We supply equipment for private pools, whose owners already run a filter pump and a skimmer.
They want a suction-driven robotic pool cleaner with electronic steering, which sends dirt up the hose to the pump's strainer.

1. Volume: 20,000 a year.
2. Power: the pool pump alone, which draws 8 m³/h. The cleaner may use up 0.1 bar of its suction. No cable to the poolside and no battery to charge.
3. Hose: it takes the cuff of a 38 mm pool hose and tows 12 m of it, with a drag of up to 7 N. The hose must not wind up as the cleaner turns.
4. Debris: a 15 mm ball must pass right through.
5. Travel: at least 8 m a minute on wet tile. It must cross the edge where the floor falls away at 1 in 3, and come back up.
6. Steering: it turns on the spot and backs away from walls, with nobody attending.
7. Cleaning: it loosens dirt that clings to the floor.
8. Surroundings: chlorinated or salted water, 4 m deep, and sunlight. Anything electrical is sealed to IP68.
9. Size without the hose: at most 450 mm long, 450 mm wide and 320 mm high.
10. Mass: at most 7 kg dry. One person lifts it out by hand while it is still full of water, a load of 100 N.
11. Upkeep: the owner can change whatever wears on the floor, using a screwdriver.
12. Maker: a plastics moulder with hand assembly benches. Its presses take moulds with no more than two slides.

# The design

**1. What the water can pay for**

8 m³/h is 2.2 litres a second. At 10 kPa that is 22 W, of which I expect a quarter, 5.7 W, at a turbine shaft (0.09 N m at 600 rpm).

The floor asks for 7 N of hose drag and 2 N for a 1 in 3 slope at 6 N flooded weight. That is 1.2 W at 8 m a minute, plus 0.6 W for a brush roller.

- Generator and electric track motors: at 50 % each, 5.7 W shrinks to 1.4 W. Too little.
- Gears from turbine to tracks: three stages at 90 % leave about 4 W. Chosen. Electricity only steers and lights a lamp.

**2. A throat for a 15 mm ball**

The throat is 15.5 × 40 mm, so the jet enters at 0.00222 / 0.00062 = 3.6 m/s. An 18 mm throat would pass debris more easily, but would keep only 74 % of the jet's energy.

Rigid vanes would run 1.5 mm from the chamber wall and jam on the first pebble. The six PP vanes therefore hinge in an acetal hub and fold by 70°, which opens 15.9 mm.

**3. Holding on to wet tile**

Eight EPDM flaps fence the belly, their tips 3 mm above the floor. I estimate 580 Pa beneath it: over 220 × 190 mm that is 24 N, or 30 N with the flooded weight. At a friction of 0.5 the grip is 15 N.

- Four wheels with only the rear pair driven grip with half of that, 7.5 N. The task needs 9 N.
- Tracks drive at both ends and use all 15 N. Chosen.

Each EPDM track is 31 mm wide and has 100 inner teeth. It is moulded short and stretches on at about 14 N a strand, so there is no tensioner. A flange and a snap-on disc, both 4 mm proud of the drum, keep it on.

**4. Thirty to one in open water**

Turbine, lay gear, cross shaft and rear wheels are linked by gear centres of 45 mm. All these axes lie 78 mm above the floor, so tub and covers part at that height and the shafts drop in.

| Shaft | Step | Speed | Torque before losses |
|---|---|---|---|
| Turbine | – | 600 rpm | 0.09 N m |
| Lay gear | 18:54 | 200 rpm | 0.27 N m |
| Cross shaft | 20:40 | 100 rpm | 0.54 N m |
| Rear wheels, together | 18:90 | 20 rpm | 2.7 N m |

Tracks at their grip limit and the roller need 0.27 N m at the cross shaft, before losses. A sprung clutch with 30° ramps slips there from 35 N × tan 41° × 11.35 mm = 0.35 N m, and at up to an estimated 0.6 N m. A jammed track then doesn't stop the turbine, which feeds the steering.

If one track takes all 0.6 N m, its acetal pinion carries 53 N, or 18 MPa at the tooth root. The turbine runs in two 626 bearings with acetal rings and glass balls; slower shafts run in plastic bushes.

**5. Reversing one track at a time**

A turbine per track could stop a track, but not reverse it. Instead, each side has three mitre gears and a sliding dog that picks forward or reverse. One side reversed spins the robot; both back it away.

A 36 W solenoid can't be held on by a 2 W generator. A magnet-latching one needs a 40 ms pulse, 1.4 J, which capacitors store in about 1.3 s. It starts with 16 N against a 6.1 N return spring. A second spring, in the fork, waits while lug stands on lug. The dog overlaps the gear's lugs by 2.2 mm.

**6. Keeping the electrics dry**

A shaft through the case would need a rubbing seal. Two rings of eight magnets, 5 mm apart, drive the generator through the wall instead. I estimate 0.14 N m of coupling against 0.055 N m while the capacitors fill.

Wound for 12 V under load, the generator would reach 20 V without load at 600 rpm, and 31 V if the turbine runs free, with its vanes at the jet's 3.6 m/s instead of 2.3. The usual limit among bathers is 12 V AC or 30 V DC. It is therefore wound for 4.5 V under load and 7.5 V without, which makes 7.5 × 3.6 / 2.3 = 11.7 V when it runs free. That is only 0.3 V under the AC limit, on an estimated speed: it must be measured, and the winding cut if it is over. A converter on the board turns that into 15 V DC for the capacitors. If the bridge loses 16 %, the converter 20 % and the board takes 0.2 W, 1.1 W of the 2 W is left to fill them.

Case and lid are ribbed PP-GF30 on a 3 mm silicone cord, squeezed by 0.8 mm. At 4 m, water presses the lid on with 0.039 MPa × 17,500 mm² inside the cord = 680 N.

**7. Brushing toward the mouth**

The right front wheel drives a finned roller at 44:18. Its fins move at 0.22 m/s over a floor passing at 0.15 m/s, so they scrub and throw dirt back to the throat.

**8. A body that floods, sinks level and lifts**

- An ABS tub carries the works. PP-GF30 side frames carry the 10 mm stainless axles.
- Two foam floats sit high and 0.48 kg of stainless ballast sits low, so the robot sinks upright.
- Dome and nose are ASA, for sunlight. Plain PP, polycarbonate and acetal would turn brittle in it, so discs, handle, lens, collar and swivel cone are of stabilised grades. There is about 45 mm for the fingers under the middle of the polycarbonate handle, and they press its welded lower half into place.
- The hose spigot turns on a PTFE washer under a bayonet collar.

**Making**

- Body, covers, gears, wheels: injection moulded, with 0.6° draft and mostly 1 to 1.6 mm inside corners. No mould has more than two slides. Gates keep off running faces.
- Tracks, sleeves, flaps, gasket: moulded rubber.
- Drive shafts: turned 316 with milled flats. Axles: cold headed.
- Roller tube, ballast, light pipe: sawn.
- Bought: generator, solenoids, bearings, bushes, magnets, M12 connectors, gland, hose, relief valve (not drawn), clips and 69 screws, 61 of them 3.9 × 13.

**Cables**

Wire pairs join generator and sockets to the board inside the case. One plugged cable runs to each solenoid; a clip holds the right one clear of the gears.

**Assembly**

1. Idler mitre gears and ballast into the tub.
2. Cross shaft and half shafts as one unit, then lay gear, turbine and cover.
3. Selectors, each built on its cover.
4. Closed electronics case, solenoid plugs, then inlet plate with flaps.
5. Side frames with axles and floats, drive pinions, nose, dome.
6. Roller and supports, wheels, tracks, discs.
7. Swivel, collar, hose; then a tank test.

**Service**

A screwdriver in three of a disc's holes presses its hooks free. With both discs off, the track stretches off. For the roller, the right front wheel and support also come off. Flaps pull out of the plate.

**Check against the brief**

| Need | Verdict |
|---|---|
| 8 m³/h, 0.1 bar | To be tested. The jet alone takes 6.4 kPa, so margin is thin |
| No cable or battery | The turbine drives the tracks and the generator: met |
| 38 mm cuff, free hose | Spigot 38 mm, met; swivel drag to be tested |
| 7 N drag | To be tested. 7 N at 281 mm tips with 2.0 N m; the suction, 24 N at 76 mm, and the flooded weight hold about 2.3 N m |
| 15 mm ball | Throat 15.5 mm, folded vane 15.9 mm. The roller's core is only 12.6 mm above the floor and its supports are fixed, so a ball that comes from ahead would have to lift the robot's front: not met. The supports must swing about the front axle, which keeps the gears in mesh, so that the roller can rise; its pressure on the floor then has to be tested |
| 8 m a minute | 8.8 at 600 rpm; to be tested |
| 1 in 3 edge | The crest rises at most 14.8 mm between the wheels and clears the belly, whose lowest fixed points, the flaps' feet, are 16 mm up. At the foot, the roller supports reach the slope before the front wheels do and must slide up it: to be tested. That lifts the front wheels, and 7.5 N of grip less 7 N of drag leaves 0.5 N for the climb: not met. The roller must swing up far enough for the tracks to meet the slope first; its room under the nose has to be worked out. Even then the floor dips by up to 16 mm under the belly and opens the fence from 820 × 3 = 2,460 mm² to about 2,460 + 190 × 16 = 5,500: 24 N × (2,460 / 5,500)² = 5 N of suction and the flooded weight grip with only 5.5 N, and hold about 0.9 N m against the hose's 2.0. The flaps must be longer and follow the floor, with openings of fixed size for water and dirt; the suction and the flaps' drag then have to be tested |
| Spin, back away | Provided; control, and how fast the capacitors fill, to be tested |
| Loosens dirt | To be tested |
| Pool water, sunlight, 4 m, IP68 | To be tested |
| Size | 395 × 390 × 281 mm against 450 × 450 × 320, met |
| 7 kg | 6.2 kg estimated, met |
| 100 N lift | 50 N a handle screw; dome and frames to be pull-tested |
| Upkeep by screwdriver | Tracks, flaps and roller come off. The roller is changed whole, since its sleeves cover the snaps of its ends. Ease for an owner to be tested |
| Two slides | The tub's mould has one on each side, and no other has more: met |
| 20,000 a year | Processes suit it; bench time to be tested |

Weak spots, still open:

- Track tension levers on the overhung axles with 28 N × 43.5 mm = 1.2 N m. The front wheels toe slightly and the rear gear backlash shrinks as the frames creep. How much is left after years in warm water must be worked out and tested before release; if the gears would bind, the frames need deeper ribs.
- The clutch's lowest slip torque is only 0.08 N m above the need, and losses between clutch and tracks take part of that. Its slip must be measured wet, and the spring stiffened if it comes too early.
- If the dog can't move at all, both springs push back with 16.6 N before friction, so the solenoid's force late in its stroke must be measured. If it is less, springs of a lower rate must go in.
- Acetal's life in strongly chlorinated water needs a soak test.
Safety, also still open:

- Use with bathers in the pool has not been assessed. A blocked throat or loose hose end can hold hair or skin, so an adjustable relief valve comes in the box and joins the hose to the skimmer. It must stay shut at the cleaner's 0.1 bar plus the hose's own loss; its setting and the pull on hair have to be tested before release.

Open points, not yet in the model below:

- Swinging roller and longer flaps: hold up release, for ball and slope.

design.py (build123d, millimetres) builds the pieces and their assembly, and ends with product, the parts list, where each made piece names the folder of its shop programs. Its other words: bodies: what moves as one, the first standing still; joins: how the copies of a body hold; joints: a tree, each at 0 in the pose drawn; flexible: thin and springy; stops: copies that meet at the end of a range; couples: gears, screws, belts and cables; followers: pushed along until they touch; rolls: how it runs on the floor; springs: their two ends; cables: drawn only; order: each copy with the way it comes from, and how far; show: about six seconds of the product at work; along: threaded on before the wire is fixed; limbs: a latch, tab or flap that bends as part of its piece; yearly: how many are made in a year; spec: the ratings, loads, sizes and flows of such a product; drives: what moves each axis. Part 1 of 4:

FILE: design.py
"""A tracked pool cleaner that the pool pump's suction drives. A turbine turns both tracks and the roller through
gears, and a generator that feeds the steering: two solenoids, each of which reverses one track."""

import functools
import math

from build123d import *

# x is forward, y to the left, z up. Pieces that stand across the body have their own z outward, measured from the centre plane.

BODY_WALL, WALL, RIB, DRAFT, LEAD_IN, LAND = 3.2, 2.5, 2.2, 0.6, 0.4, 7  # shell, tub and frames have the body's wall
BODY_CORNER_R, CORNER_R, RIB_CORNER_R, ROOT_R = 1.6, 1, 0.8, 0.5  # inside corners of the tub, of thinner walls, of ribs, and of bosses that go into a lead-in
SHUT_OFF, GATE_SINK = 3, 0.6  # the lean of an edge along which a mould's halves meet, and the room for a gate's stub
RIGHT, LEFT = -1, 1
SIDES = (RIGHT, LEFT)

# ---- wheels, tracks and discs
FRONT_X, FRONT_Z, REAR_X, REAR_Z = 91, 68, -91, 78
# At rest in the water, the roller's straight fins hold the front wheels this far up. Suction draws them down, and the floor then bends the fins back by 2.
FRONT_LIFT = 1
TRACK_IN, TRACK_WIDTH, TRACK_BAND = 160, 31, 6
# Each end of the moulded loop is this much short of its drum: it stretches on by 1.7 %, which tensions it with about 14 N.
TRACK_STRETCH = 3.5  # the tracks are drawn as moulded, and so lie this deep in the drums at both ends
TREAD_COUNT, TREAD_HIGH, TREAD_ROOT, TREAD_TIP = 62, 5, 8.5, 1.6
COG_COUNT, COG_HIGH, COG_ROOT, COG_TIP = 100, 2.5, 3.6, 2  # the fine teeth inside the track
FRONT_R, REAR_R = FRONT_Z - FRONT_LIFT - TRACK_BAND - TREAD_HIGH, REAR_Z - TRACK_BAND - TREAD_HIGH
FRONT_GROOVES, REAR_GROOVES, GROOVE_DEEP, GROOVE_MOUTH, GROOVE_FLOOR = 48, 57, 2.7, 4, 2.3
FLANGE_IN, FLANGE_OUT, FLANGE_HIGH, DRUM_WALL, WEB_AT = 157, 159.5, 4, 4.2, 176
HUB_IN, HUB_OUT, HUB_D, KEY_R, KEY_WIDE = 141, 181, 16, 10.3, 2.4
DISC_IN, DISC_THICK, DIMPLE_D, DIMPLE_DEEP = 192, 3, 5, 0.5
FRONT_DISC = dict(d=120, rings=((18, 9), (35, 7.5), (49, 5)), turn=9)  # rings of six holes: radius, diameter
REAR_DISC = dict(d=142, rings=((22, 10.5), (42, 9), (58.5, 6)), turn=12)
HOOK_THICK, HOOK_WIDE, HOOK_BARB, HOOK_CATCH = 1.6, 4.6, 0.8, WEB_AT - 0.1
AXLE_D, AXLE_IN, AXLE_OUT, AXLE_HEAD_D, AXLE_HEAD, AXLE_CLIP_AT = 9.92, 118, 186, 16, 3, 182.3

# ---- roller
ROLLER_X, ROLLER_Z, FIN_R, FIN_COUNT, FIN_ROOT, FIN_TIP = 163, 36.5, 37, 20, 1.6, 0.9
SLEEVE_LONG, SLEEVE_D, TUBE_D, TUBE_WALL, TUBE_END = 135, 45, 40, 2, 136
TUBE_SHORT = 0.5  # the tube stops this far from each flange, clear of the plug's fillet
ROLLER_FLANGE_R, PLUG_LONG, ROLLER_STUB_D, IDLER_STUB_D, VENT_R, VENT_D = 27, 18, 10, 8, 12, 6
SUPPORT_X, SUPPORT_Z, SUPPORT_R, SUPPORT_IN, SUPPORT_OUT, SUPPORT_SEAT = 162, 34.5, 29.5, 140, 156, 150
SUPPORT_SCREWS = [(112, 28), (133, 90)]
ROLLER_GEARS_IN, IDLER_IN, BUTTON_AT, BUTTON_D, BUTTON_HIGH = 141, 139.6, 122, 5, 0.7

# ---- shell
TOP_X0, TOP_STEP_X, TOP_STEP_Y = -250, 50, 35
TOP_ROWS = [  # heights of the top, rear to front; one row for each step outward
    (119, 156, 186, 205, 215, 216, 202, 180, 143, 91, 24),
    (123, 159, 189, 206, 218, 221, 207, 183, 146, 94, 27),
    (134, 172, 201, 211, 224, 236, 223, 195, 156, 106, 41),
    (134, 174, 206, 214, 220, 233, 223, 194, 153, 106, 45),
    (116, 154, 187, 205, 212, 217, 210, 185, 151, 110, 50),
    (87, 127, 161, 183, 193, 197, 192, 175, 151, 116, 57),
    (57, 97, 133, 156, 169, 174, 171, 157, 142, 118, 64)]
HUMP_X, HUMP_LONG, HUMP_WIDE, HUMP_HIGH = -38, 78, 42, 13
CREASE_X, CREASE_LONG, CREASE_WIDE, CREASE_ARC, CREASE_BROAD = -45, 52, 34, 130, 4  # the line round the hump's brow
SCOOP_X, SCOOP_LONG, SCOOP_WIDE, SCOOP_DEEP = -138, 34, 62, 20  # leaves the fingers 30 under the handle
RIM_ROWS = [  # half the plan, front to rear: x, y, and how wide and how high the edge is rounded
    (191, 0, 22, 40), (191, 45, 22, 40), (188, 90, 22, 40), (187, 130, 22, 40), (188, 168, 18, 34), (120, 170, 13, 14), (60, 171, 13, 12),
    (0, 171, 13, 12), (-60, 171, 13, 12), (-120, 170, 13, 12), (-188, 166, 16, 16), (-193, 120, 22, 24), (-197, 60, 22, 24), (-199, 0, 22, 24)]
SKIRT_Z, SKIRT_LEAN, ARCH_GAP = 40, 5, 7
NOSE_EDGE, TAIL_EDGE = [(160, 83), (192, 90)], (-160, 104)  # the lower edge, from the side
SEAM_ROWS = [(0, 120), (34, 125), (55, 133), (74, 141), (99, 148), (122, 152), (145, 153), (180, 151)]  # y, z: where dome and nose meet
SEAM_END_X, SEAM_END_R, SEAM_GAP = 115, 12, 0.4
SEAM_LAP, SEAM_LIP, SEAM_PLAY = 4, 1.5, 0.2  # the dome's lip lies over a tongue of the nose
CHEVRONS = [((125, 0), (116, 54)), ((138, 0), (130, 46))]  # tip and end of each line
CHEVRON_WIDE, CHEVRON_DEEP, CHEVRON_RETURN = 1.6, 0.8, 5
LENS_X, LENS_D, LENS_SEAT, LENS_TOP, BROW_D, BROW_Z = 38, 18, 201, 212, 33, 218
HANDLE_X, HANDLE_TOP, HANDLE_R, HANDLE_UNDER, HANDLE_UNDER_R, HANDLE_WIDE = -140, 239, 180, 217, 260, 27
HANDLE_DEEP, HANDLE_HALF, GRIP_SEAM_R, GRIP_HALF = 36, 111, 171, 69
GRIP_WIDE, GRIP_ROUND, GRIP_RIBS = 26, 7, (-62, 0, 62)
HANDLE_SCREW_Y, HANDLE_SEAT, HANDLE_PILOT_D = 88, 194, 3.3  # polycarbonate takes a wider pilot than the other plastics
DOME_SCREWS, DOME_SCREW_Y, LEDGE_Z = (-115, 48), 146.5, 165
NOSE_FEET = [(x, side * y, z) for x, y, z in ((152, 117, 131), (165, 70, 118)) for side in SIDES]

# ---- hose swivel
HOSE_X, COLLAR_D, COLLAR_FOOT, COLLAR_TOP, COLLAR_RIBS = -68, 56, 217, 239, 24
NECK_D, NECK_TOP, NECK_MOUTH = 48, 232.7, 36
BAYONET_Z, BAYONET_HIGH, BAYONET_WIDE, BAYONET_DEEP, BAYONET_TURN, DETENT_AT, DETENT_HIGH = 225.5, 3, 10, 1.2, 74, 32, 0.55
CONE_D, CONE_FLANGE_D, CUFF_FOOT, SPIGOT_D, SPIGOT_LONG = 41, 45, 255, 38, 26  # the spigot takes the cuff of a 38 mm pool hose
BARB_HIGH, BARB_LONG = 1, 7
CUFF_D, HOSE_D, HOSE_PITCH, HOSE_RINGS, WASHER_THICK = 56, 51, 6.5, 11, 1

# ---- chassis and side frames
FLOOR_Z, TUB_REAR, TUB_FRONT, TUB_TOP, TUB_HALF = 24, -176.5, 118, 112, 132
TAIL_X, TAIL_SLOPE = -143, 55  # the tail rises inside the tracks' curve, so that it clears the floor with the nose 60 degrees up
SHELF_Z, SHELF_FRONT = 88, 178
FRAME_OUTLINE = [(-140, 20), (120, 20), (120, 66), (142, 82), (142, 108), (62, 165), (-128, 165), (-174, 125), (-174, 70)]
# The track's tension levers on the overhung axles. The front screws flank the front axle, just outside the wheel's gear,
# and two ribs tie the half shaft's boss to the rear axle's, which keeps the pinion's backlash
FRAME_RIM, FRAME_SCREWS, FRAME_SEAT = 139, [(-140, 46), (-160, 101), (70, 31), (111, 106)], 142
TIE_RIB_AT, TIE_RIB_OUT = 12, 142  # above and below the rear axle; low enough for the driver to pass to the dome's screw
AXLE_BOSS_OUT, SHAFT_BOSS_OUT, GUARD_R, GUARD_OUT = 139.7, 165, 69, 154
BOSS_D, PILOT_D, CLEAR_D, HEAD_ROOM_D, SCREW_GRIP = 8, 3.1, 4.3, 8.6, 14
SOCKET_D, SOCKET_DEEP = 8.3, 3  # a socket locates a boss before its screw goes in
SLOT_PLAY = 0.7  # one round seat locates nose, case, frame or handle; the others are slots, this much longer each way, and take up the scatter of the shrinkage
FRAME_CUP_D, FRAME_CLEAR_D = 9.2, 4.8  # a frame's cups clear the chassis's bosses, and their holes are ISO 273 coarse
# With a float on each side, and the ballast in front and under the air in the case, the flooded robot weighs 6 N, evenly on both tracks.
FLOAT_X, FLOAT_Z, FLOAT_LONG, FLOAT_HIGH, FLOAT_THICK = -47, 140, 156, 48, 40
PEG_APART, PEG_LONG = 114, 14  # two bosses carry each float
BALLAST_X, BALLAST_Y, BALLAST_Z = 98, 38, 36
BALLAST_LONG, BALLAST_WIDE, BALLAST_THICK, BALLAST_HOLES, BALLAST_HOLE_D = 170, 30, 12, 150, 4.5

# ---- turbine
AXIS_Z, TURBINE_X = REAR_Z, -46  # chassis and covers part at the height of all shafts
CHAMBER_R, CHAMBER_HALF, ROTOR_HALF = 47, 28.8, 28
VANE_COUNT, VANE_ROOT_R, VANE_BEAD_D, VANE_THICK, VANE_FOLD = 6, 21, 4.5, 1.6, 70  # folded, a vane lets by all that the throat admits
VANE_BEND, VANE_TIP = 4, (22.1, -12)
BEARING_BORE, BEARING_D, BEARING_WIDE, BEARING_IN, BAY_OUT = 6, 19, 6, 32, 41.5  # size 626
BEARING_PLAY = {RIGHT: 0.15, LEFT: 0.6}  # on each side of a bearing: the right one takes the magnets' pull, and the left one floats
TURBINE_SHAFT_D, TURBINE_FLAT, SPACER_D, HUB_HALF = 5.96, 2.4, 9.6, 31.6
GAP_SEAL_D, GAP_SEAL_LONG = 10.2, 2.1  # the chamber's walls close round the hub, and keep the flow out of the bearings
TURBINE_SHAFT_RIGHT, TURBINE_SHAFT_LEFT, TURBINE_CLIP_AT = 62, 47, 59.6
COVER_SCREWS = [(-14, -39), (-14, 39), (-103, 0), (-76, -70.5)]
PLATE_Z, PLATE_X0, PLATE_X1, PLATE_HALF, PLATE_SCREWS = 18, -121, 110, 121, [(x, y) for x in (-92, 40) for y in (-95, 95)]
THROAT_X, THROAT_LONG, THROAT_HALF, SCROLL_TOP, SCROLL_SEAT = -90, 15.5, 20, 55, 2.7
# Eight rubber flaps fence the low pressure under the belly, and yield to drains and crests. The front two sweep stones to a gate between them.
FLAP_REAR_X, FLAP_SIDE_Y, FLAP_SWEEP, FLAP_GAP, FLAP_SWING = -112, 110, 25, 1, 80
FLAP_WIDE, FLAP_LONG, FLAP_ROOT, FLAP_TIP, FLAP_FOOT = 108, 15, 2, 1, (88, 10, 2)  # the foot: length, width, thickness
TAB_COUNT, TAB_PITCH, TAB_WIDE, TAB_BARB, TAB_HEAD = 3, 34, 12, 0.8, 3
DRAIN_X, DRAIN_LONG, DRAIN_WIDE, DRAIN_PITCH = 97, 16, 4, 9
CABLE_CLIP_Y, CABLE_CLIP_Z = -52, 152
BRIDGE_HALF, BRIDGE_GAP = 19, 2  # half the foot of the bridge over the lay gear, and its room above the teeth

# ---- gears
FINE, COARSE, BACKLASH, FACE = 1.25, 1.5, 0.25, 8  # modules; 20 degrees pressure angle
TURBINE_TEETH, LAY_WHEEL_TEETH, LAY_PINION_TEETH, CROSS_TEETH, PINION_TEETH, RING_TEETH = 18, 54, 20, 40, 18, 90
WHEEL_GEAR_TEETH, IDLER_TEETH, ROLLER_TEETH, MITRE_TEETH = 44, 22, 18, 24
LAY_X = TURBINE_X - FINE * (TURBINE_TEETH + LAY_WHEEL_TEETH) / 2
CROSS_X = LAY_X - COARSE * (LAY_PINION_TEETH + CROSS_TEETH) / 2
LAY_IN, LAY_PIN_D, LAY_PIN_LONG, LAY_PIN_IN, GEAR_HUB_D = 43, 6, 36, 32, 12.5
SHAFT_D, SHAFT_BORE, SHAFT_FLAT, RUNNING = 7.92, 8, 2.8, 0.25
CLUTCH_R, CLUTCH_RAMPS, RAMP_HIGH, RAMP_SLOPE, CLUTCH_PIN_AT, CLUTCH_PIN_D, CLUTCH_SPRING_LONG = 14, 6, 1.5, 30, 34, 3, 24
CLUTCH_PIP_R, PINION_PIP_R, SMALL_PIP_D, IDLER_PIP_R = 17, 8.6, 1.8, 13.5  # pips take the gears' gates, clear of clutch plate, bush and support
CLUTCH_SPRING = dict(wire=1.4, outer=15.8, active_coils=4, free_length=35)

# ---- steering; lengths along the shaft are from the point where the mitre gears' axes cross, but HALF_END and PINION_IN are from the centre plane
MITRE_Y, MITRE_R, MITRE_FACE, MITRE_FRONT, MITRE_BACK = 89, COARSE * MITRE_TEETH / 2, 7, 14, 24
MITRE_PIN_D, MITRE_PIN_LONG = 8, 24
GATE_PIP_R, GATE_PIP_D = 10, 2.5  # a pip on each mitre gear's web takes the gate, outside the bush's flange
BOX_HALF_X, BOX_HALF_Y, BOX_HIGH, BOX_SCREW = 21.3, 25.2, 22.5, 30
STROKE, DOG_R, DOG_WAIST, DOG_GROOVE, GROOVE_LEAD, DOG_FLANGE, DOG_TIP, MITRE_LUG_TIP = 5, 13, 21.6, 4, 0.6, 4.75, 7.25, 7.55
LUG_R, LUG_WIDE, LUG_ARC, LUG_RELEASE = 11.2, 3, 40, 20
SPLINE_D, SPLINE_R, SPLINE_WIDE, SPLINE_HALF = 13, 9.05, 4, 6
SHAFT_CLIP_AT, CROSS_END, DOG_HUB_HALF, HALF_START, HALF_END, PINION_IN = 13.8, 11.6, 11, 3, 175, 166.2
PILOT_END_D, PILOT_END_LONG, CRADLE_D = 4.96, 8, 8.8  # the cross shaft's ends run in the dog hubs, and the tub's walls cradle the half shafts until the frames are on
COIL_Z, COIL_WIDE, COIL_HIGH, COIL_FRONT, COIL_LONG, COIL_LUG_X, COIL_LUG_Y, COIL_LUG_Z = 40.5, 28, 30, -6.5, 31, 18.5, -17, 33
ROD_D, ROD_COLLAR_D, ROD_COLLAR, CORE_D, CORE_LONG = 5, 8.6, 3, 13.4, 14
FORK_THICK, FORK_HALF, FORK_PRONG, FORK_BORE, FORK_CHEEK = 3.7, 14.5, 8, 8.5, 3
FORK_NOSE = 10  # lengthens the fork's guide on the plunger, so that the dog's load doesn't cock it
# One spring on the plunger's tail returns it. One in the fork stores the stroke while the dog's lugs stand on the gear's. Each gives 6.1 to 8.3 N.
SELECTOR_SPRING, SELECTOR_SPRING_LONG = dict(wire=0.7, outer=8, active_coils=12, free_length=33.5), 20

# ---- sealed case
CASE_PLAN = [(22, -38), (92, -38), (92, 104), (-78, 104), (-78, 55), (22, 55)]  # inside, at the rim
CASE_CORNER, CASE_FLOOR, CASE_TOP, CASE_FLANGE, FLANGE_THICK, LID_THICK, CASE_SEAT = 10, 53.5, 108, 9, 5.2, 3.5, 38
CORD_D, CORD_AT, CORD_GROOVE_WIDE, CORD_GROOVE_DEEP = 3, 4.5, 4, 2.2
LID_SCREWS = {(17, -43): 45, (57, -49.5): 90, (97, -43): 135, (103.5, 7): 180, (103.5, 59): 180, (97, 109): 225, (37, 115.5): 270,  # each with the way to its wall
              (-23, 115.5): 270, (-83, 109): 315, (-83, 50): 45, (-23, 43.5): 90, (8.5, 41.5): 45, (10.5, -1): 0}
LID_BOSS_D, LID_BOSS_LONG, LID_PILOT_D, GUSSET_LONG = 9.5, 11, 3.3, 24
LID_DEEP, LID_RIB, FLOOR_RIB_HIGH = 8, 1.8, 7  # rim and ribs keep lid and floor flat under 5 m of water
LID_RIBS = [*[(24, 90, y, y) for y in (-16, 16, 42)], *[(x, x, 42, 102) for x in (34, 62)], *[(x, x, 57, 102) for x in (-55, -28)]]
FLOOR_RIBS = [*[(21.5, 92.5, y, y) for y in (-12, 14, 40)], *[(x, x, 54.5, 104.5) for x in (-10, 8)], *[(x, x, 40, 104.5) for x in (24, 50)]]
CASE_FEET = [(57, -26), (65, 92), (-50, 80)]
MAGNET_D, MAGNET_THICK, MAGNET_COUNT, MAGNET_R, CARRIER_D, CARRIER_THICK = 8, 3, 8, 12.5, 37, 4.4  # north and south poles face out by turns
WET_FACE, DRY_FACE = 51.5, 56.5
GENERATOR_IN, GENERATOR_LONG, GENERATOR_D, GENERATOR_LUG, GENERATOR_SEAT, GENERATOR_ROTOR_D = 71.5, 26, 42, 26, 72, 24
BOARD_X, BOARD_Y, BOARD_Z, BOARD_WIDE, BOARD_LONG, BOARD_THICK, BOARD_CORNER = 57, 25, 66, 60, 110, 1.6, 3
BOARD_HOLES = [(x, y) for x in (-25, 25) for y in (-50, 50)]
PLUGS = {"generator": (-22, 40), "left solenoid": (-22, 27), "right solenoid": (-22, 14)}  # on the board
PLUG_PITCH = 2.5
OUTLETS = {LEFT: (-11, 80), RIGHT: (17, 80)}  # in the lid, for the solenoids' plugs
PIPE_D, PIPE_FOOT, PIPE_TOP = 6, 96, 203

# ---- standard parts
SCREW, LONG_SCREW, BOARD_SCREW = (3.9, 13), (3.9, 22), (2.9, 9.5)
CLIP_4, CLIP_6, CLIP_8 = (4, 9, 0.7), (6, 12, 0.7), (8, 16, 1)  # DIN 6799: groove, outside, thickness
SHAFT_BUSH, WHEEL_BUSH, BUSH_FLANGE = (8, 10, 5.5, 15), (10, 12, 10, 18), 1  # bore, outside, length, flange
WASHER_8, WIDE_WASHER = (8.4, 16, 1.6), (4.3, 12, 1)  # ISO 7089 and ISO 7093
P_CLIP_D, P_CLIP_WIDE, P_CLIP_BAND, P_CLIP_BEND, P_CLIP_HOLE, P_CLIP_REACH, P_CLIP_END = 5, 10, 1.2, 1, 4.4, 10.5, 15.5
CABLE_GLAND_D = 12  # entry thread, major diameter
CABLE_GLAND_TL = 8  # length of the entry thread, from the hexagon
CABLE_GLAND_RING = 1  # sealing ring under the hexagon, squeezed
CABLE_GLAND_S = 15  # spanner size of body and dome nut
CABLE_GLAND_H = 21  # height above the panel, tightened
CABLE_GLAND_HEX = 5.0  # top of the body's hexagon above the panel
CABLE_GLAND_NECK = 12  # threaded neck inside the dome nut
CABLE_GLAND_SEAL = 9.8  # outside of the seal
CABLE_GLAND_CMAX = 7  # thickest cable
CABLE_GLAND_NS = 18  # spanner size of the locknut
CABLE_GLAND_NT = 5  # thickness of the locknut
CABLE_GLAND_PANEL = 2  # panel between sealing ring and locknut, as drawn
OUTLET_THREAD, OUTLET_TAIL, OUTLET_FLANGE_D, OUTLET_FLANGE, OUTLET_NUT, OUTLET_NUT_THICK = 16, 15, 20, 4, 19, 3  # M12 panel socket, IEC 61076-2-101
M12_D, M12_DEEP, M12_REACH, M12_INSERT_D, M12_GRIP_D, M12_PLUG_LONG = 12, 9, 8.5, 8.4, 15, 45

FLOAT_SCREWS = (FLOAT_X - PEG_APART / 2, FLOAT_X + PEG_APART / 2)
CLUTCH_FACE = LAY_IN - 0.2  # places along the cross shaft, from the centre plane to the right
CLUTCH_SPRING_AT = CLUTCH_FACE - RAMP_HIGH - WALL
CROSS_GEAR_OUT = LAY_IN + FACE - 1
CROSS_CLIPS = (CROSS_GEAR_OUT + CLIP_6[2], CLUTCH_SPRING_AT - CLUTCH_SPRING_LONG - WASHER_8[2])
COIL_REAR = COIL_FRONT - COIL_LONG
SELECTOR_SPRINGS_AT = (COIL_REAR - SELECTOR_SPRING_LONG, 0)  # places along the plunger: its tail's spring, and the fork's
PLUNGER_CLIPS = (SELECTOR_SPRINGS_AT[0] - CLIP_4[2], SELECTOR_SPRING_LONG + FORK_CHEEK + FORK_NOSE)
LUG_LEAD = math.degrees(math.tan(math.radians(LUG_RELEASE)) / (LUG_R - LUG_WIDE / 2))  # degrees that a flank leans in each mm
CARRIER_LONG, CARRIER_STOP = WET_FACE - BEARING_IN - BEARING_WIDE, WET_FACE - TURBINE_SHAFT_LEFT


# ================================================================ features that many pieces share

def lean(height, angle=DRAFT):
    return abs(height) * math.tan(math.radians(angle))


def polar(r, angle):
    return r * math.cos(math.radians(angle)), r * math.sin(math.radians(angle))


def shape(points, plane=Plane.XY, r=0):
    """A face through points, with its corners rounded to r."""
    face = Face(Wire.make_polygon([Vector(p) for p in points]))
    return plane * (face.fillet_2d(r, face.vertices()) if r else face)


def section_of(*points):
    """A half section (radius, z) to revolve about z."""
    return shape(points, Plane.XZ)


def post(x, y, d, root, tip, angle=DRAFT):
    """A drafted boss or cored hole along z: d across at its tip, wider at its root."""
    return Solid.make_cone(d / 2 + lean(tip - root, angle), d / 2, abs(tip - root), Plane((x, y, root), x_dir=(1, 0, 0), z_dir=(0, 0, tip - root)))


def block(x0, x1, y0, y1, root, tip, r=0, angle=DRAFT):
    """A drafted rib, pad or pocket along z: these sizes at its tip, wider at its root."""
    (x0, x1), (y0, y1), ends = sorted((x0, x1)), sorted((y0, y1)), ((root, lean(tip - root, angle)), (tip, 0))
    faces = [shape([(x0 - g, y0 - g), (x1 + g, y0 - g), (x1 + g, y1 + g), (x0 - g, y1 + g)], Plane.XY.offset(z), r and r + g) for z, g in ends]
    return Solid.make_loft([f.outer_wire() for f in faces], ruled=True)


def spokes(count, r0, r1, thick, root, tip, turn=0):
    return [Rot(0, 0, turn + 360 * k / count) * block(r0, r1, -thick / 2, thick / 2, root, tip) for k in range(count)]


def rod(x, y, d, z0, z1):
    return Solid.make_cylinder(d / 2, abs(z1 - z0), Plane((x, y, min(z0, z1))))


def barrel(x, z, d, y0, y1):
    """A cylinder that lies across the body."""
    return Solid.make_cylinder(d / 2, abs(y1 - y0), Plane((x, min(y0, y1), z), x_dir=(0, 0, -1), z_dir=(0, 1, 0)))


def bore(d, mouth, end, x=0, y=0, through=True, flat=None, land=LAND):
    """A seat with a lead-in at each open end. It is true to size over a land, and drafted from there outward. flat: a D bore."""
    way, middle = math.copysign(1, end - mouth), (mouth + end) / 2 if through else end
    flare = max(abs(middle - mouth) - LEAD_IN - land, 0)
    wall = [(LEAD_IN + lean(flare), mouth), (lean(flare), mouth + way * LEAD_IN), *[(0, middle - way * land)] * (flare > 0)]
    wall += [(grow, 2 * middle - z) for grow, z in wall[::-1]] if through else [(0, end)]
    hole = Solid.revolve(section_of((0, mouth), *[(d / 2 + grow, z) for grow, z in wall], (0, end)), 360, Axis.Z)
    if flat:
        hole -= Solid.extrude(Pos(0, d) * section_of((d, mouth), *[(flat + grow, z) for grow, z in wall], (d, end)), (0, -2 * d, 0))
    return Pos(x, y) * hole


def seat(x, y, mouth, end, d):
    return bore(d, mouth, end, x, y, through=False)


def pilot(x, y, mouth, end, d=PILOT_D):
    """The drafted hole for a thread-forming screw: d across where the screw grips."""
    r, lead = d / 2 + lean(SCREW_GRIP / 3), mouth + math.copysign(LEAD_IN, end - mouth)
    return Pos(x, y) * Solid.revolve(section_of((0, mouth), (r + LEAD_IN, mouth), (r, lead), (r - lean(end - lead), end), (0, end)), 360, Axis.Z)


def cup(x, y, root, tip, socket=0, room=HEAD_ROOM_D, hole=CLEAR_D):
    """A screw well that stands out from root to tip: its outside, and its room with the screw's hole. socket: how far its rim stands round the boss that it seats."""
    way, rim = math.copysign(WALL, tip - root), tip + math.copysign(socket, tip - root)
    outside = post(x, y, HEAD_ROOM_D + 2 * RIB, root + way / 2, rim)
    return outside - seat(x, y, rim, tip, SOCKET_D) if socket else outside, post(x, y, room, root, tip - way) + rod(x, y, hole, tip - 2 * way, tip + way / 5)


def slotted(solid, at, datum):
    """A round boss or hole along z, drawn out into a slot that points at the datum. At the datum it stays round."""
    if at == datum:
        return solid
    step = (Vector(datum) - Vector(at)).normalized() * SLOT_PLAY
    middle = Plane(at, z_dir=step)
    ends = [solid.split(middle, keep).translate(step * way) for keep, way in ((Keep.TOP, 1), (Keep.BOTTOM, -1))]
    return ends[0] + [ends[1], *[Solid.extrude(face.translate(-step), step * 2) for face in (solid & Face.make_rect(1000, 1000, middle)).faces()]]


def inside_corners(part, narrow):
    """The sharp inside corners of a part, between faces that are wider than narrow."""
    beside = {}
    for face in part.faces():
        if 2 * face.area > narrow * sum(edge.length for edge in face.edges()):
            for edge in face.edges():
                beside.setdefault(edge, []).append(face.normal_at(edge @ 0.5))
    sharp = [(edge, normals[0] - normals[1]) for edge, normals in beside.items() if len(normals) == 2 and 45 < normals[0].get_angle(normals[1]) < 135]
    return ShapeList(edge for edge, aside in sharp if part.is_inside(edge @ 0.5 + aside * 0.05))


def pocket(d, mouth, floor):
    """A drafted round pocket about z, with a rounded floor."""
    hollow = post(0, 0, d, mouth, floor)
    return hollow.fillet(CORNER_R, [hollow.edges().filter_by(GeomType.CIRCLE).sort_by(SortBy.RADIUS)[0]])


def sector(points, arc, turn):
    """A half section revolved through arc, centred on turn."""
    return Rot(0, 0, turn - arc / 2) * Solid.revolve(section_of(*points), arc, Axis.Z)


def across(x, y, z, side, turn=0):
    """The place of a piece whose axis lies across the body; its own x points turn degrees above forward."""
    ahead, up = polar(1, turn)
    return Plane((x, y, z), x_dir=(ahead, 0, up), z_dir=(0, side, 0)).location


def gear_outline(module, teeth, z=0, turn=0, tip=1.0, root=1.25, backlash=BACKLASH, mitre=False):
    """Involute teeth at height z, one of them at turn. A mitre gear's are those of its back cone, drawn in toward the apex."""
    stretch = math.sqrt(2) if mitre else 1
    pitch = module * teeth / 2 * stretch
    base, low, high = pitch * math.cos(math.radians(20)), pitch - root * module, pitch + tip * module

    def involute(r):
        pressure = math.acos(min(base / r, 1))
        return math.tan(pressure) - pressure

    def point(r, k, flank):
        half = math.degrees((math.pi * module - backlash) / (4 * pitch) + involute(pitch) - involute(r)) * stretch
        return Vector(*polar(z * r / (2 * pitch - r) if mitre else r, turn + 360 * k / teeth + flank * half), z)

    start = base if base > low + 0.1 * module else low
    flank, edges = (start, (2 * start + high) / 3, high), []
    for k in range(teeth):
        edges += [Edge.make_three_point_arc(*(point(r, k, -1) for r in flank)), Edge.make_line(point(high, k, -1), point(high, k, 1)),
                  Edge.make_three_point_arc(*(point(r, k, 1) for r in flank[::-1]))]
        gap = [point(start, k, 1), *([point(low, k, 1), point(low, k + 1, -1)] if start > low else []), point(start, k + 1, -1)]
        edges += [Edge.make_line(a, b) for a, b in zip(gap, gap[1:])]
    return Face(Wire(edges))


def root_r(module, teeth):
    return module * (teeth / 2 - 1.25)


def meshed(centre, teeth, turn, other, other_teeth):
    """The turn at which a gear at other meshes with one at centre."""
    toward = math.degrees(math.atan2(other[1] - centre[1], other[0] - centre[0]))
    return toward + 180 + (180 - (turn - toward) * teeth) / other_teeth


# ================================================================ shell

def blend(t):
    """The four rows that shape a cubic spline at t, with their weights."""
    i, f = math.floor(t), t % 1
    return zip(range(i - 1, i + 3), ((1 - f) ** 3 / 6, (3 * f ** 3 - 6 * f * f + 4) / 6, (-3 * f ** 3 + 3 * f * f + 3 * f + 1) / 6, f ** 3 / 6))


def top_z(x, y):
    """Height of the shell's top: two shoulders, the valley between them, the hump round the hose, and the scoop under the handle."""
    z = sum(u * v * TOP_ROWS[abs(j)][i] for i, u in blend((x - TOP_X0) / TOP_STEP_X) for j, v in blend(abs(y) / TOP_STEP_Y))
    z -= SCOOP_DEEP * math.exp(-(max(x - SCOOP_X, 0) / SCOOP_LONG) ** 4 - (y / SCOOP_WIDE) ** 6)
    return z + HUMP_HIGH * math.exp(-(((x - HUMP_X) / HUMP_LONG) ** 2 + (y / HUMP_WIDE) ** 2) ** 2)


def skin_point(s, t):
    """s runs round the plan from the tail; t runs out over the top (0 to 1), round the edge (to 2) and down the skirt (to 3)."""
    plan = RIM_ROWS[::-1] + [(x, -y, wide, high) for x, y, wide, high in RIM_ROWS[1:-1]]
    x, y, wide, high = (sum(w * plan[i % len(plan)][k] for i, w in blend(s)) for k in range(4))
    reach, way = math.hypot(x - HOSE_X, y) - SKIRT_LEAN, Vector(x - HOSE_X, y).normalized()
    edge, down, start = min(max(t - 1, 0), 1), max(t - 2, 0), NECK_D / 4
    p = Vector(HOSE_X, 0) + way * (start + (reach - wide - start) * t if t < 1 else reach - wide * (1 - edge) ** 2)
    z = top_z(p.X, p.Y) - high * edge ** 2
    return p + way * SKIRT_LEAN * down + Vector(0, 0, z + (SKIRT_Z - z) * down)


@functools.cache
def skin(depth=0.0):
    """The body that dome and nose are cut from, or the one that lies depth inside it."""
    rings = []
    for t in [k / 24 for k in range(24)] + [1 + k / 6 for k in range(6)] + [2 + k / 10 for k in range(11)]:
        points = []
        for s in (k / 3 for k in range(6 * (len(RIM_ROWS) - 1))):
            outward = (skin_point(s + 0.01, t) - skin_point(s - 0.01, t)).cross(skin_point(s, t + 0.01) - skin_point(s, t - 0.01))
            p = skin_point(s, t) - outward.normalized() * depth
            points.append(Vector(p.X, p.Y, {0: top_z(HOSE_X, 0) - depth, 3: SKIRT_Z - depth}.get(t, p.Z)))
        rings.append(Wire([Edge.make_spline(points, periodic=True, parameters=list(range(len(points) + 1)))]))
    return Solid.make_loft(rings)


def straight_runs(short):
    """The ways that the track's lower and upper runs face, and the length of each."""
    ahead, up, step = FRONT_X - REAR_X - 2 * short, FRONT_Z - REAR_Z, REAR_R - FRONT_R
    long = math.sqrt(ahead ** 2 + up ** 2 - step ** 2)
    way, half_wrap = math.degrees(math.atan2(up, ahead)), math.degrees(math.atan2(long, step))
    return way - half_wrap, way + half_wrap, long


def loop(grow, short=0.0):
    """The outline round both wheels, grow outside their drums, and short at each end."""
    low, top, _ = straight_runs(short)
    front, rear = ([Vector(x, z) + Vector(polar(r + grow, a)) for a in angles]
                   for x, z, r, angles in ((FRONT_X - short, FRONT_Z, FRONT_R, (low, 0, top)), (REAR_X + short, REAR_Z, REAR_R, (top, 180, low))))
    return Face(Wire([Edge.make_three_point_arc(*front), Edge.make_line(front[2], rear[0]), Edge.make_three_point_arc(*rear), Edge.make_line(rear[2], front[0])]))


def under_shell(lift=0.0):
    """All that lies below the shell's lower edge: the arch over the tracks, and the lips of nose and tail."""
    with BuildPart() as room:
        with BuildSketch(Plane.XZ):
            edge = [(300, NOSE_EDGE[1][1]), *NOSE_EDGE[::-1], TAIL_EDGE, (-300, TAIL_EDGE[1])]
            Polygon((-300, -30), (300, -30), *[(x, z + lift) for x, z in edge], align=None)
            add(loop(TRACK_BAND + TREAD_HIGH + ARCH_GAP + lift))
        extrude(amount=300, both=True)
    return room.part


def nose_room(grow=0.0):
    """The part of the shell that is the nose: below the scalloped seam, and ahead of its ends on the cheeks."""
    with BuildPart() as room:
        with BuildSketch(Plane.YZ.offset(SEAM_END_X - 30)):
            with BuildLine():
                seam = [(-y, z + grow) for y, z in SEAM_ROWS[:0:-1]] + [(y, z + grow) for y, z in SEAM_ROWS]
                Spline(seam)
                Polyline(seam[-1], (seam[-1][0], 20), (seam[0][0], 20), seam[0])
            make_face()
        extrude(amount=130)
        with BuildSketch(Plane.XZ):
            x, z = SEAM_END_X - grow, SEAM_ROWS[-1][1] + grow
            with BuildLine():
                Line((x - 14, 10), (x, z - SEAM_END_R))
                TangentArc((x, z - SEAM_END_R), (x + SEAM_END_R, z), tangent=(14, z - SEAM_END_R - 10))
                Polyline((x + SEAM_END_R, z), (250, z + 40), (250, 10), (x - 14, 10))
            make_face()
        extrude(amount=200, both=True, mode=Mode.INTERSECT)
    return room.part


def groove(path, wide, run_out=False):
    """The cutter of a line that follows the shell's top along path."""
    rings, path = [], [Vector(p) for p in path]
    for k, p in enumerate(path):
        normal = (path[min(k + 1, len(path) - 1)] - path[max(k - 1, 0)]).normalized().cross(Vector(0, 0, 1)) * wide
        floor = 0.3 if run_out and k in (0, len(path) - 1) else -CHEVRON_DEEP
        corners = [(p + normal * out, rise) for out, rise in ((-0.25, floor), (0.25, floor), (0.75, floor + 2 * CHEVRON_DEEP), (-0.75, floor + 2 * CHEVRON_DEEP))]
        rings.append(Wire.make_polygon([(q.X, q.Y, top_z(q.X, q.Y) + rise) for q, rise in corners]))
    return Solid.make_loft(rings)


def shell_lines():
    """Both legs of each chevron, the returns at their ends, and the crease round the hump's brow."""
    legs = [groove([(tip[0] + (end[0] - tip[0]) * k / 8, side * end[1] * k / 8) for k in range(9)], CHEVRON_WIDE) for tip, end in CHEVRONS for side in SIDES]
    returns = [groove([(x - 0.3 + CHEVRON_RETURN * k / 3, side * y) for k in range(4)], CHEVRON_WIDE) for _, (x, y) in CHEVRONS for side in SIDES]
    brow = [polar(1, CREASE_ARC * (k / 16 - 0.5)) for k in range(17)]
    return [*legs, *returns, groove([(CREASE_X + CREASE_LONG * u, CREASE_WIDE * v) for u, v in brow], CREASE_BROAD, run_out=True)]


def lens_pocket(grow=0.0):
    """The eye's socket, which opens into a brow on the hump."""
    r, knee = LENS_D / 2 + 0.05 + grow, LENS_SEAT + 6 - grow / 2
    return Pos(LENS_X, 0) * Solid.revolve(section_of((0, LENS_SEAT - grow), (r, LENS_SEAT - grow), (r + lean(6), knee), (BROW_D / 2 + grow * 1.2, BROW_Z), (BROW_D / 2 + grow * 1.2, BROW_Z + 8), (0, BROW_Z + 8)), 360, Axis.Z)


def pipe_funnel():
    """The hole that leads the light pipe into the eye as the dome comes down."""
    r, under = PIPE_D / 2 + 1, LENS_SEAT - WALL
    return Pos(LENS_X, 0) * Solid.revolve(section_of((0, under - 1), (r + 3, under - 1), (r, under + 1.5), (r, LENS_TOP), (0, LENS_TOP)), 360, Axis.Z)


def under_handle_feet(solid):
    """A round feature under the handle's right foot, and the same as a slot under its left."""
    feet = [(HANDLE_X, side * HANDLE_SCREW_Y) for side in SIDES]
    return [slotted(Pos(at) * solid, at, feet[0]) for at in feet]


def handle_pockets(grow=0.0):
    return under_handle_feet(post(0, 0, BOSS_D + 0.4 + 2 * grow, HANDLE_SEAT + 25, HANDLE_SEAT - grow))


def make_dome():
    feet = [(x, side * DOME_SCREW_Y) for x in DOME_SCREWS for side in SIDES]
    with BuildPart() as room:
        add(skin(BODY_WALL))
        add([lens_pocket(WALL), *handle_pockets(WALL), *[post(x, y, BOSS_D, LEDGE_Z + 50, LEDGE_Z) for x, y in feet]], mode=Mode.SUBTRACT)
    with BuildPart() as dome:
        add(skin())
        add(under_shell(), mode=Mode.SUBTRACT)
        add(nose_room(SEAM_GAP), mode=Mode.SUBTRACT)
        add(room.part, mode=Mode.SUBTRACT)
        add(skin(SEAM_LIP) & nose_room(SEAM_LAP + SEAM_GAP), mode=Mode.SUBTRACT)  # the rebate for the nose's tongue
        add([rod(HOSE_X, 0, COLLAR_D + 1, LEDGE_Z, COLLAR_TOP), lens_pocket(), *handle_pockets()], mode=Mode.SUBTRACT)
        add([pipe_funnel(), *under_handle_feet(rod(0, 0, CLEAR_D, HANDLE_SEAT - 5, HANDLE_SEAT + 1))], mode=Mode.SUBTRACT)
        add([pilot(x, y, LEDGE_Z, top_z(x, y) - 2 * WALL) for x, y in feet], mode=Mode.SUBTRACT)
        for line in shell_lines():
            add(line, mode=Mode.SUBTRACT)
    return dome.part


def make_nose():
    with BuildPart() as room:
        add(skin(BODY_WALL))
        for x, y, z in NOSE_FEET:  # a boss, and a gusset from it to the front wall
            add(post(x, y, BOSS_D, z + 35, z) + block(x, x + 35, y - 0.7, y + 0.7, z + 35, z + SOCKET_DEEP + 0.5), mode=Mode.SUBTRACT)
    with BuildPart() as nose:
        add(skin())
        add(nose_room(SEAM_LAP), mode=Mode.INTERSECT)
        add(under_shell(), mode=Mode.SUBTRACT)
        add(room.part, mode=Mode.SUBTRACT)
        add(Box(500, 500, 500, mode=Mode.PRIVATE) - nose_room() - skin(SEAM_LIP + SEAM_PLAY), mode=Mode.SUBTRACT)  # leaves the tongue
        add([pilot(x, y, z, z + SCREW_GRIP - 1) for x, y, z in NOSE_FEET], mode=Mode.SUBTRACT)
        split(bisect_by=Plane.YZ.offset(nose.part.bounding_box().max.X - LEAD_IN), keep=Keep.BOTTOM)  # a narrow flat on the lip takes the gate
    return nose.part


def handle_arch(depth=0.0):
    """The handle's body, or the one that lies depth inside it."""
    half, top, centre = HANDLE_WIDE / 2 - depth, HANDLE_TOP - depth, HANDLE_TOP - HANDLE_R
    with BuildPart() as arch:
        with BuildSketch(Plane.XZ) as cut:
            with Locations((HANDLE_X, top)):
                Trapezoid(2 * (half + lean(HANDLE_DEEP / 2)), HANDLE_DEEP, 90 - DRAFT, align=(Align.CENTER, Align.MAX))
            fillet(cut.vertices().group_by(Axis.Y)[-1], 8 - depth)
        axis = Axis((0, 0, centre), (1, 0, 0))
        revolve(cut.sketch.rotate(axis, -50 - depth), axis, 100 + 2 * depth)
    return arch.part


def under_handle(lift=0.0):
    return Solid.make_cylinder(HANDLE_UNDER_R + lift, 200, Plane((HANDLE_X - 100, 0, HANDLE_UNDER - HANDLE_UNDER_R), x_dir=(0, 0, -1), z_dir=(1, 0, 0)))


def grip_room(lift=0.0, play=0.0):
    """The middle of the handle below its seam, which is the grip's."""
    seam = Solid.make_cylinder(GRIP_SEAM_R + lift, 200, Plane((HANDLE_X - 100, 0, HANDLE_TOP - HANDLE_R), x_dir=(0, 0, -1), z_dir=(1, 0, 0)))
    return seam & block(HANDLE_X - 90, HANDLE_X + 90, -GRIP_HALF - play, GRIP_HALF + play, HANDLE_SEAT, HANDLE_TOP, angle=SHUT_OFF)


def make_handle():
    feet = [(HANDLE_X, side * HANDLE_SCREW_Y) for side in SIDES]
    roof = HANDLE_TOP - HANDLE_R + math.sqrt(HANDLE_R ** 2 - HANDLE_SCREW_Y ** 2)
    with BuildPart() as bosses:
        add([post(x, y, BOSS_D, HANDLE_TOP, HANDLE_SEAT) for x, y in feet])
        add(handle_arch(WALL / 2), mode=Mode.INTERSECT)
    with BuildPart() as handle:
        add(handle_arch())
        add(block(HANDLE_X - HANDLE_WIDE, HANDLE_X + HANDLE_WIDE, -HANDLE_HALF, HANDLE_HALF, LEDGE_Z, HANDLE_TOP + 1), mode=Mode.INTERSECT)  # blunt ends
        add(under_handle(), mode=Mode.SUBTRACT)
        add(skin(-0.3), mode=Mode.SUBTRACT)
        add(handle_arch(WALL), mode=Mode.SUBTRACT)
        add(grip_room(play=0.15), mode=Mode.SUBTRACT)
        add(bosses.part)
        add([pilot(x, y, HANDLE_SEAT, roof - 1.8 * WALL, HANDLE_PILOT_D) for x, y in feet], mode=Mode.SUBTRACT)
    return handle.part


def grip_trough(depth=0.0):
    """The grip's rounded body, or the one that lies depth inside it."""
    half, floor = GRIP_WIDE / 2 - depth, HANDLE_UNDER + depth
    with BuildPart() as trough:
        with BuildSketch(Plane.XZ) as cut:
            Polygon((HANDLE_X - half, floor), (HANDLE_X + half, floor), (HANDLE_X + half + 0.6, floor + 25), (HANDLE_X - half - 0.6, floor + 25), align=None)
            fillet(cut.vertices().group_by(Axis.Y)[0], GRIP_ROUND - depth)
        axis = Axis((0, 0, HANDLE_UNDER - HANDLE_UNDER_R), (1, 0, 0))
        revolve(cut.sketch.rotate(axis, -20 - depth), axis, 40 + 2 * depth)
    return trough.part


def make_handle_grip():
    """Closes the handle from below, where the fingers bear. Its ribs locate it for the ultrasonic weld, whose ridge melts away and isn't drawn."""
    with BuildPart() as ribs:
        add([block(HANDLE_X - GRIP_WIDE, HANDLE_X + GRIP_WIDE, y - 0.7, y + 0.7, HANDLE_SEAT, HANDLE_TOP - WALL) for y in GRIP_RIBS])
        for room in (grip_trough(1), handle_arch(WALL + 0.1), grip_room(2.5)):
            add(room, mode=Mode.INTERSECT)
    with BuildPart() as grip:
        add(grip_trough())
        add(grip_trough(BODY_WALL), mode=Mode.SUBTRACT)
        add(grip_room(), mode=Mode.INTERSECT)
        add(ribs.part)
    return grip.part


def make_crown_lens():
    r, high = LENS_D / 2, LENS_TOP - LENS_SEAT
    with BuildPart() as lens:
        add(post(0, 0, LENS_D - 2 * lean(high), 0, high))
        fillet(lens.edges().sort_by(Axis.Z)[-1], r - 2)
        add(block(GATE_SINK - r + lean(high), LENS_D, -LENS_D, LENS_D, 0, high), mode=Mode.INTERSECT)  # a flat at the back, down in the socket, leaves room for the gate's stub
        with BuildPart(mode=Mode.SUBTRACT) as hollow:
            add(post(0, 0, LENS_D - 2 * (RIB + lean(high)), 0, high - RIB))
            fillet(hollow.edges().sort_by(Axis.Z)[-1], r - 2 - RIB)
    return lens.part


def make_light_pipe():
    with BuildPart() as pipe:
        with BuildSketch():
            Circle(PIPE_D / 2)
        extrude(amount=PIPE_TOP - PIPE_FOOT)
    return pipe.part


# ================================================================ hose swivel

def collar_windows():
    """The steel that forms the collar's two bayonet lugs reaches them through its top."""
    r, top = NECK_D / 2 + 0.25, BAYONET_Z + BAYONET_HIGH - COLLAR_FOOT
    notch = block(-r - 1, r + 1, -BAYONET_WIDE / 2, BAYONET_WIDE / 2, COLLAR_TOP - COLLAR_FOOT, top, angle=SHUT_OFF)
    return (notch & post(0, 0, 2 * r, COLLAR_TOP - COLLAR_FOOT, top)) - post(0, 0, CONE_D - 2, top, COLLAR_TOP - COLLAR_FOOT, SHUT_OFF)


def make_collar():
    high, step, r, lug = COLLAR_TOP - COLLAR_FOOT, NECK_TOP - COLLAR_FOOT, COLLAR_D / 2 - 1.3, BAYONET_Z - COLLAR_FOOT
    inner, lug_r = NECK_D / 2 + 0.15, NECK_D / 2 - BAYONET_DEEP + 0.15
    with BuildPart() as collar:
        revolve(section_of((inner + lean(step) + LEAD_IN, 0), (r, 0), (r - lean(high), high - 1.5), (r - 1.7, high), (CONE_D / 2 + 0.3, high), (CONE_D / 2 + 0.3, high - WALL),
                           (CONE_FLANGE_D / 2 + 0.3, high - WALL), (CONE_FLANGE_D / 2 + 0.4, step), (inner, step), (inner + lean(step), LEAD_IN)), Axis.Z)
        add(spokes(COLLAR_RIBS, r - 1, COLLAR_D / 2 - lean(high), 2.6, 0, high - 3))
        with BuildPart():  # the lugs
            with BuildSketch(Plane.XY.offset(lug)):
                Circle(inner + 1)
                Circle(lug_r, mode=Mode.SUBTRACT)
                Rectangle(COLLAR_D, BAYONET_WIDE, mode=Mode.INTERSECT)
            extrude(amount=BAYONET_HIGH)
        add(collar_windows(), mode=Mode.SUBTRACT)
    return collar.part


def make_swivel_cone():
    step = CUFF_FOOT - NECK_TOP - WASHER_THICK
    top, r, spigot = step + SPIGOT_LONG, CONE_D / 2, SPIGOT_D / 2
    with BuildPart() as cone:
        revolve(section_of((r - WALL, 0), (CONE_FLANGE_D / 2, 0), (CONE_FLANGE_D / 2, WALL), (r, WALL), (r - lean(step), step), (spigot + 0.2, step), (spigot, top - BARB_LONG - 1),
                           (spigot + BARB_HIGH, top - BARB_LONG), (spigot - 0.1, top - 1), (spigot - 0.6, top), (spigot - RIB - 0.1, top), (spigot - RIB + 0.2, step - 1), (r - WALL - lean(step), step - 4)), Axis.Z)
    return cone.part


def ring(inner, outer, thick):
    with BuildPart() as washer:
        with BuildSketch():
            Circle(outer / 2)
            Circle(inner / 2, mode=Mode.SUBTRACT)
        extrude(amount=thick)
    return washer.part


def make_thrust_washer():
    return ring(NECK_MOUTH, CONE_FLANGE_D, WASHER_THICK)


def make_hose():
    """The cuff and the first rings of the hose that leads to the skimmer. The soft cuff stretches over the spigot's barb, and suction draws it on."""
    r, valley, cuff = HOSE_D / 2, HOSE_D / 2 - 3, SPIGOT_LONG
    top = cuff + HOSE_RINGS * HOSE_PITCH
    with BuildPart() as hose:
        with BuildSketch(Plane.XZ):
            with BuildLine():
                Polyline((valley, top), (valley - 1, top), (valley - 1, cuff + 1), (SPIGOT_D / 2 - 0.5, cuff), (SPIGOT_D / 2 - 0.3, 1), (SPIGOT_D / 2 + 1, 0), (SPIGOT_D / 2 + 4, 0),
                         (CUFF_D / 2 - 0.5, 15), (CUFF_D / 2, cuff), (valley, cuff))
                for z in (cuff + k * HOSE_PITCH for k in range(HOSE_RINGS)):
                    Line((valley, z), (valley, z + 0.8))
                    ThreePointArc((valley, z + 0.8), (r - 0.3, z + 0.4 + HOSE_PITCH / 2), (valley, z + HOSE_PITCH))
            make_face()
        revolve(axis=Axis.Z)
    return hose.part


# ================================================================ chassis, covers and belly

BOX_SCREWS = [(CROSS_X + dx, side * MITRE_Y) for side in SIDES for dx in (-BOX_SCREW, BOX_SCREW)]
BALLAST_SCREWS = [(BALLAST_X, BALLAST_Y + way * BALLAST_HOLES / 2) for way in SIDES]
FLOOR_TOP, EAR_SEAT = FLOOR_Z + BODY_WALL, AXIS_Z + WALL
LAY_WALLS = (BAY_OUT - RIB, MITRE_Y - BOX_HALF_Y - RIB)  # where the two walls that carry the lay pin begin
TOWER_STEP, BRIDGE_HIGH = EAR_SEAT - SCREW_GRIP, FINE * (LAY_WHEEL_TEETH / 2 + 1) + BRIDGE_GAP
TOWER_TIES = [(90, 7.7), (-90, 7.7), (0, 7.5), (90, 6.7), *[(turn, BOX_SCREW - BOX_HALF_X - RIB) for _ in SIDES for turn in (0, 180)]]  # the way to its wall, and how far
TOWERS = [(Pos(x, y) * Rot(0, 0, turn), reach) for (x, y), (turn, reach) in zip(COVER_SCREWS + BOX_SCREWS, TOWER_TIES)]

def socket_wells():
    """Outside and room of each screw well under the case and the nose. The case's round one lies under the generator, and the nose's at the front on the right."""
    case = [[slotted(solid, at, CASE_FEET[2]) for solid in cup(*at, FLOOR_Z, CASE_SEAT, SOCKET_DEEP)] for at in CASE_FEET]
    return case + [[slotted(solid, (x, y), NOSE_FEET[2][:2]) for solid in cup(x, y, SHELF_Z, z, SOCKET_DEEP)] for x, y, z in NOSE_FEET]


def chassis_cores():
    """What is cored from below: the turbine well, the room under each bearing, and the insides of towers and screw wells."""
    bay = BEARING_D / 2 + 0.5
    with BuildPart() as bays:
        add([block(TURBINE_X - bay, TURBINE_X + bay, side * (BEARING_IN + 0.3), side * (BAY_OUT - WALL), FLOOR_Z, AXIS_Z, CORNER_R) for side in SIDES])
        add(barrel(TURBINE_X, AXIS_Z, BEARING_D + 2 * WALL, -50, 50), mode=Mode.SUBTRACT)
    return [block(TURBINE_X - CHAMBER_R, TURBINE_X + CHAMBER_R, -CHAMBER_HALF, CHAMBER_HALF, FLOOR_Z, AXIS_Z, CORNER_R), *bays.solids(),
            *[place * block(-2.2, reach - 0.5, -2.2, 2.2, FLOOR_Z, TOWER_STEP - RIB, 1.5) for place, reach in TOWERS],
            *[post(CROSS_X, side * MITRE_Y, MITRE_PIN_D, FLOOR_Z, AXIS_Z - MITRE_FRONT - MITRE_PIN_LONG - 0.5 - WALL) for side in SIDES],
            *[room for _, room in socket_wells()],
            *[pilot(x, y, FLOOR_Z, FLOOR_Z + SCREW_GRIP - 1) for x, y in PLATE_SCREWS]]


def chassis_side_holes(side):
    """What a side slide forms: screw holes, and a hole and a slot that locate a frame's axle bosses."""
    place, way = across(0, 0, 0, RIGHT), -side
    return [place * hole for hole in [*[pilot(x, z, way * FRAME_SEAT, way * (TUB_HALF - 5)) for x, z in FRAME_SCREWS],
                                      *[slotted(seat(*at, way * TUB_HALF, way * (TUB_HALF - 5), AXLE_HEAD_D + 0.6), at, AXLES[1]) for at in AXLES]]]


def tub_outline(depth, top):
    """The tub from the side, depth inside its outer face: rear wall, sloping tail, floor, front wall and the shelf over the roller."""
    rear, tail, front, floor, shelf = TUB_REAR + depth, TAIL_X + lean(depth, TAIL_SLOPE / 2), TUB_FRONT - depth, FLOOR_Z + depth, SHELF_Z + depth
    knee = floor + lean(tail - rear, TAIL_SLOPE)
    face = shape([(rear - lean(TUB_TOP - knee), TUB_TOP), (rear, knee), (tail, floor), (front, floor), (front + lean(shelf - floor), shelf), *top], Plane.XZ)
    face = face.fillet_2d(8 - depth, face.vertices().sort_by(Axis.Z)[:3])
    return face.fillet_2d(BODY_CORNER_R + depth, [face.vertices().sort_by_distance((front, 0, shelf))[0]])


def drain_slots(x, long, count, root, tip):
    return [block(x - long / 2, x + long / 2, y - DRAIN_WIDE / 2, y + DRAIN_WIDE / 2, root, tip, 1.5) for y in (DRAIN_PITCH * (k - (count - 1) / 2) for k in range(count))]
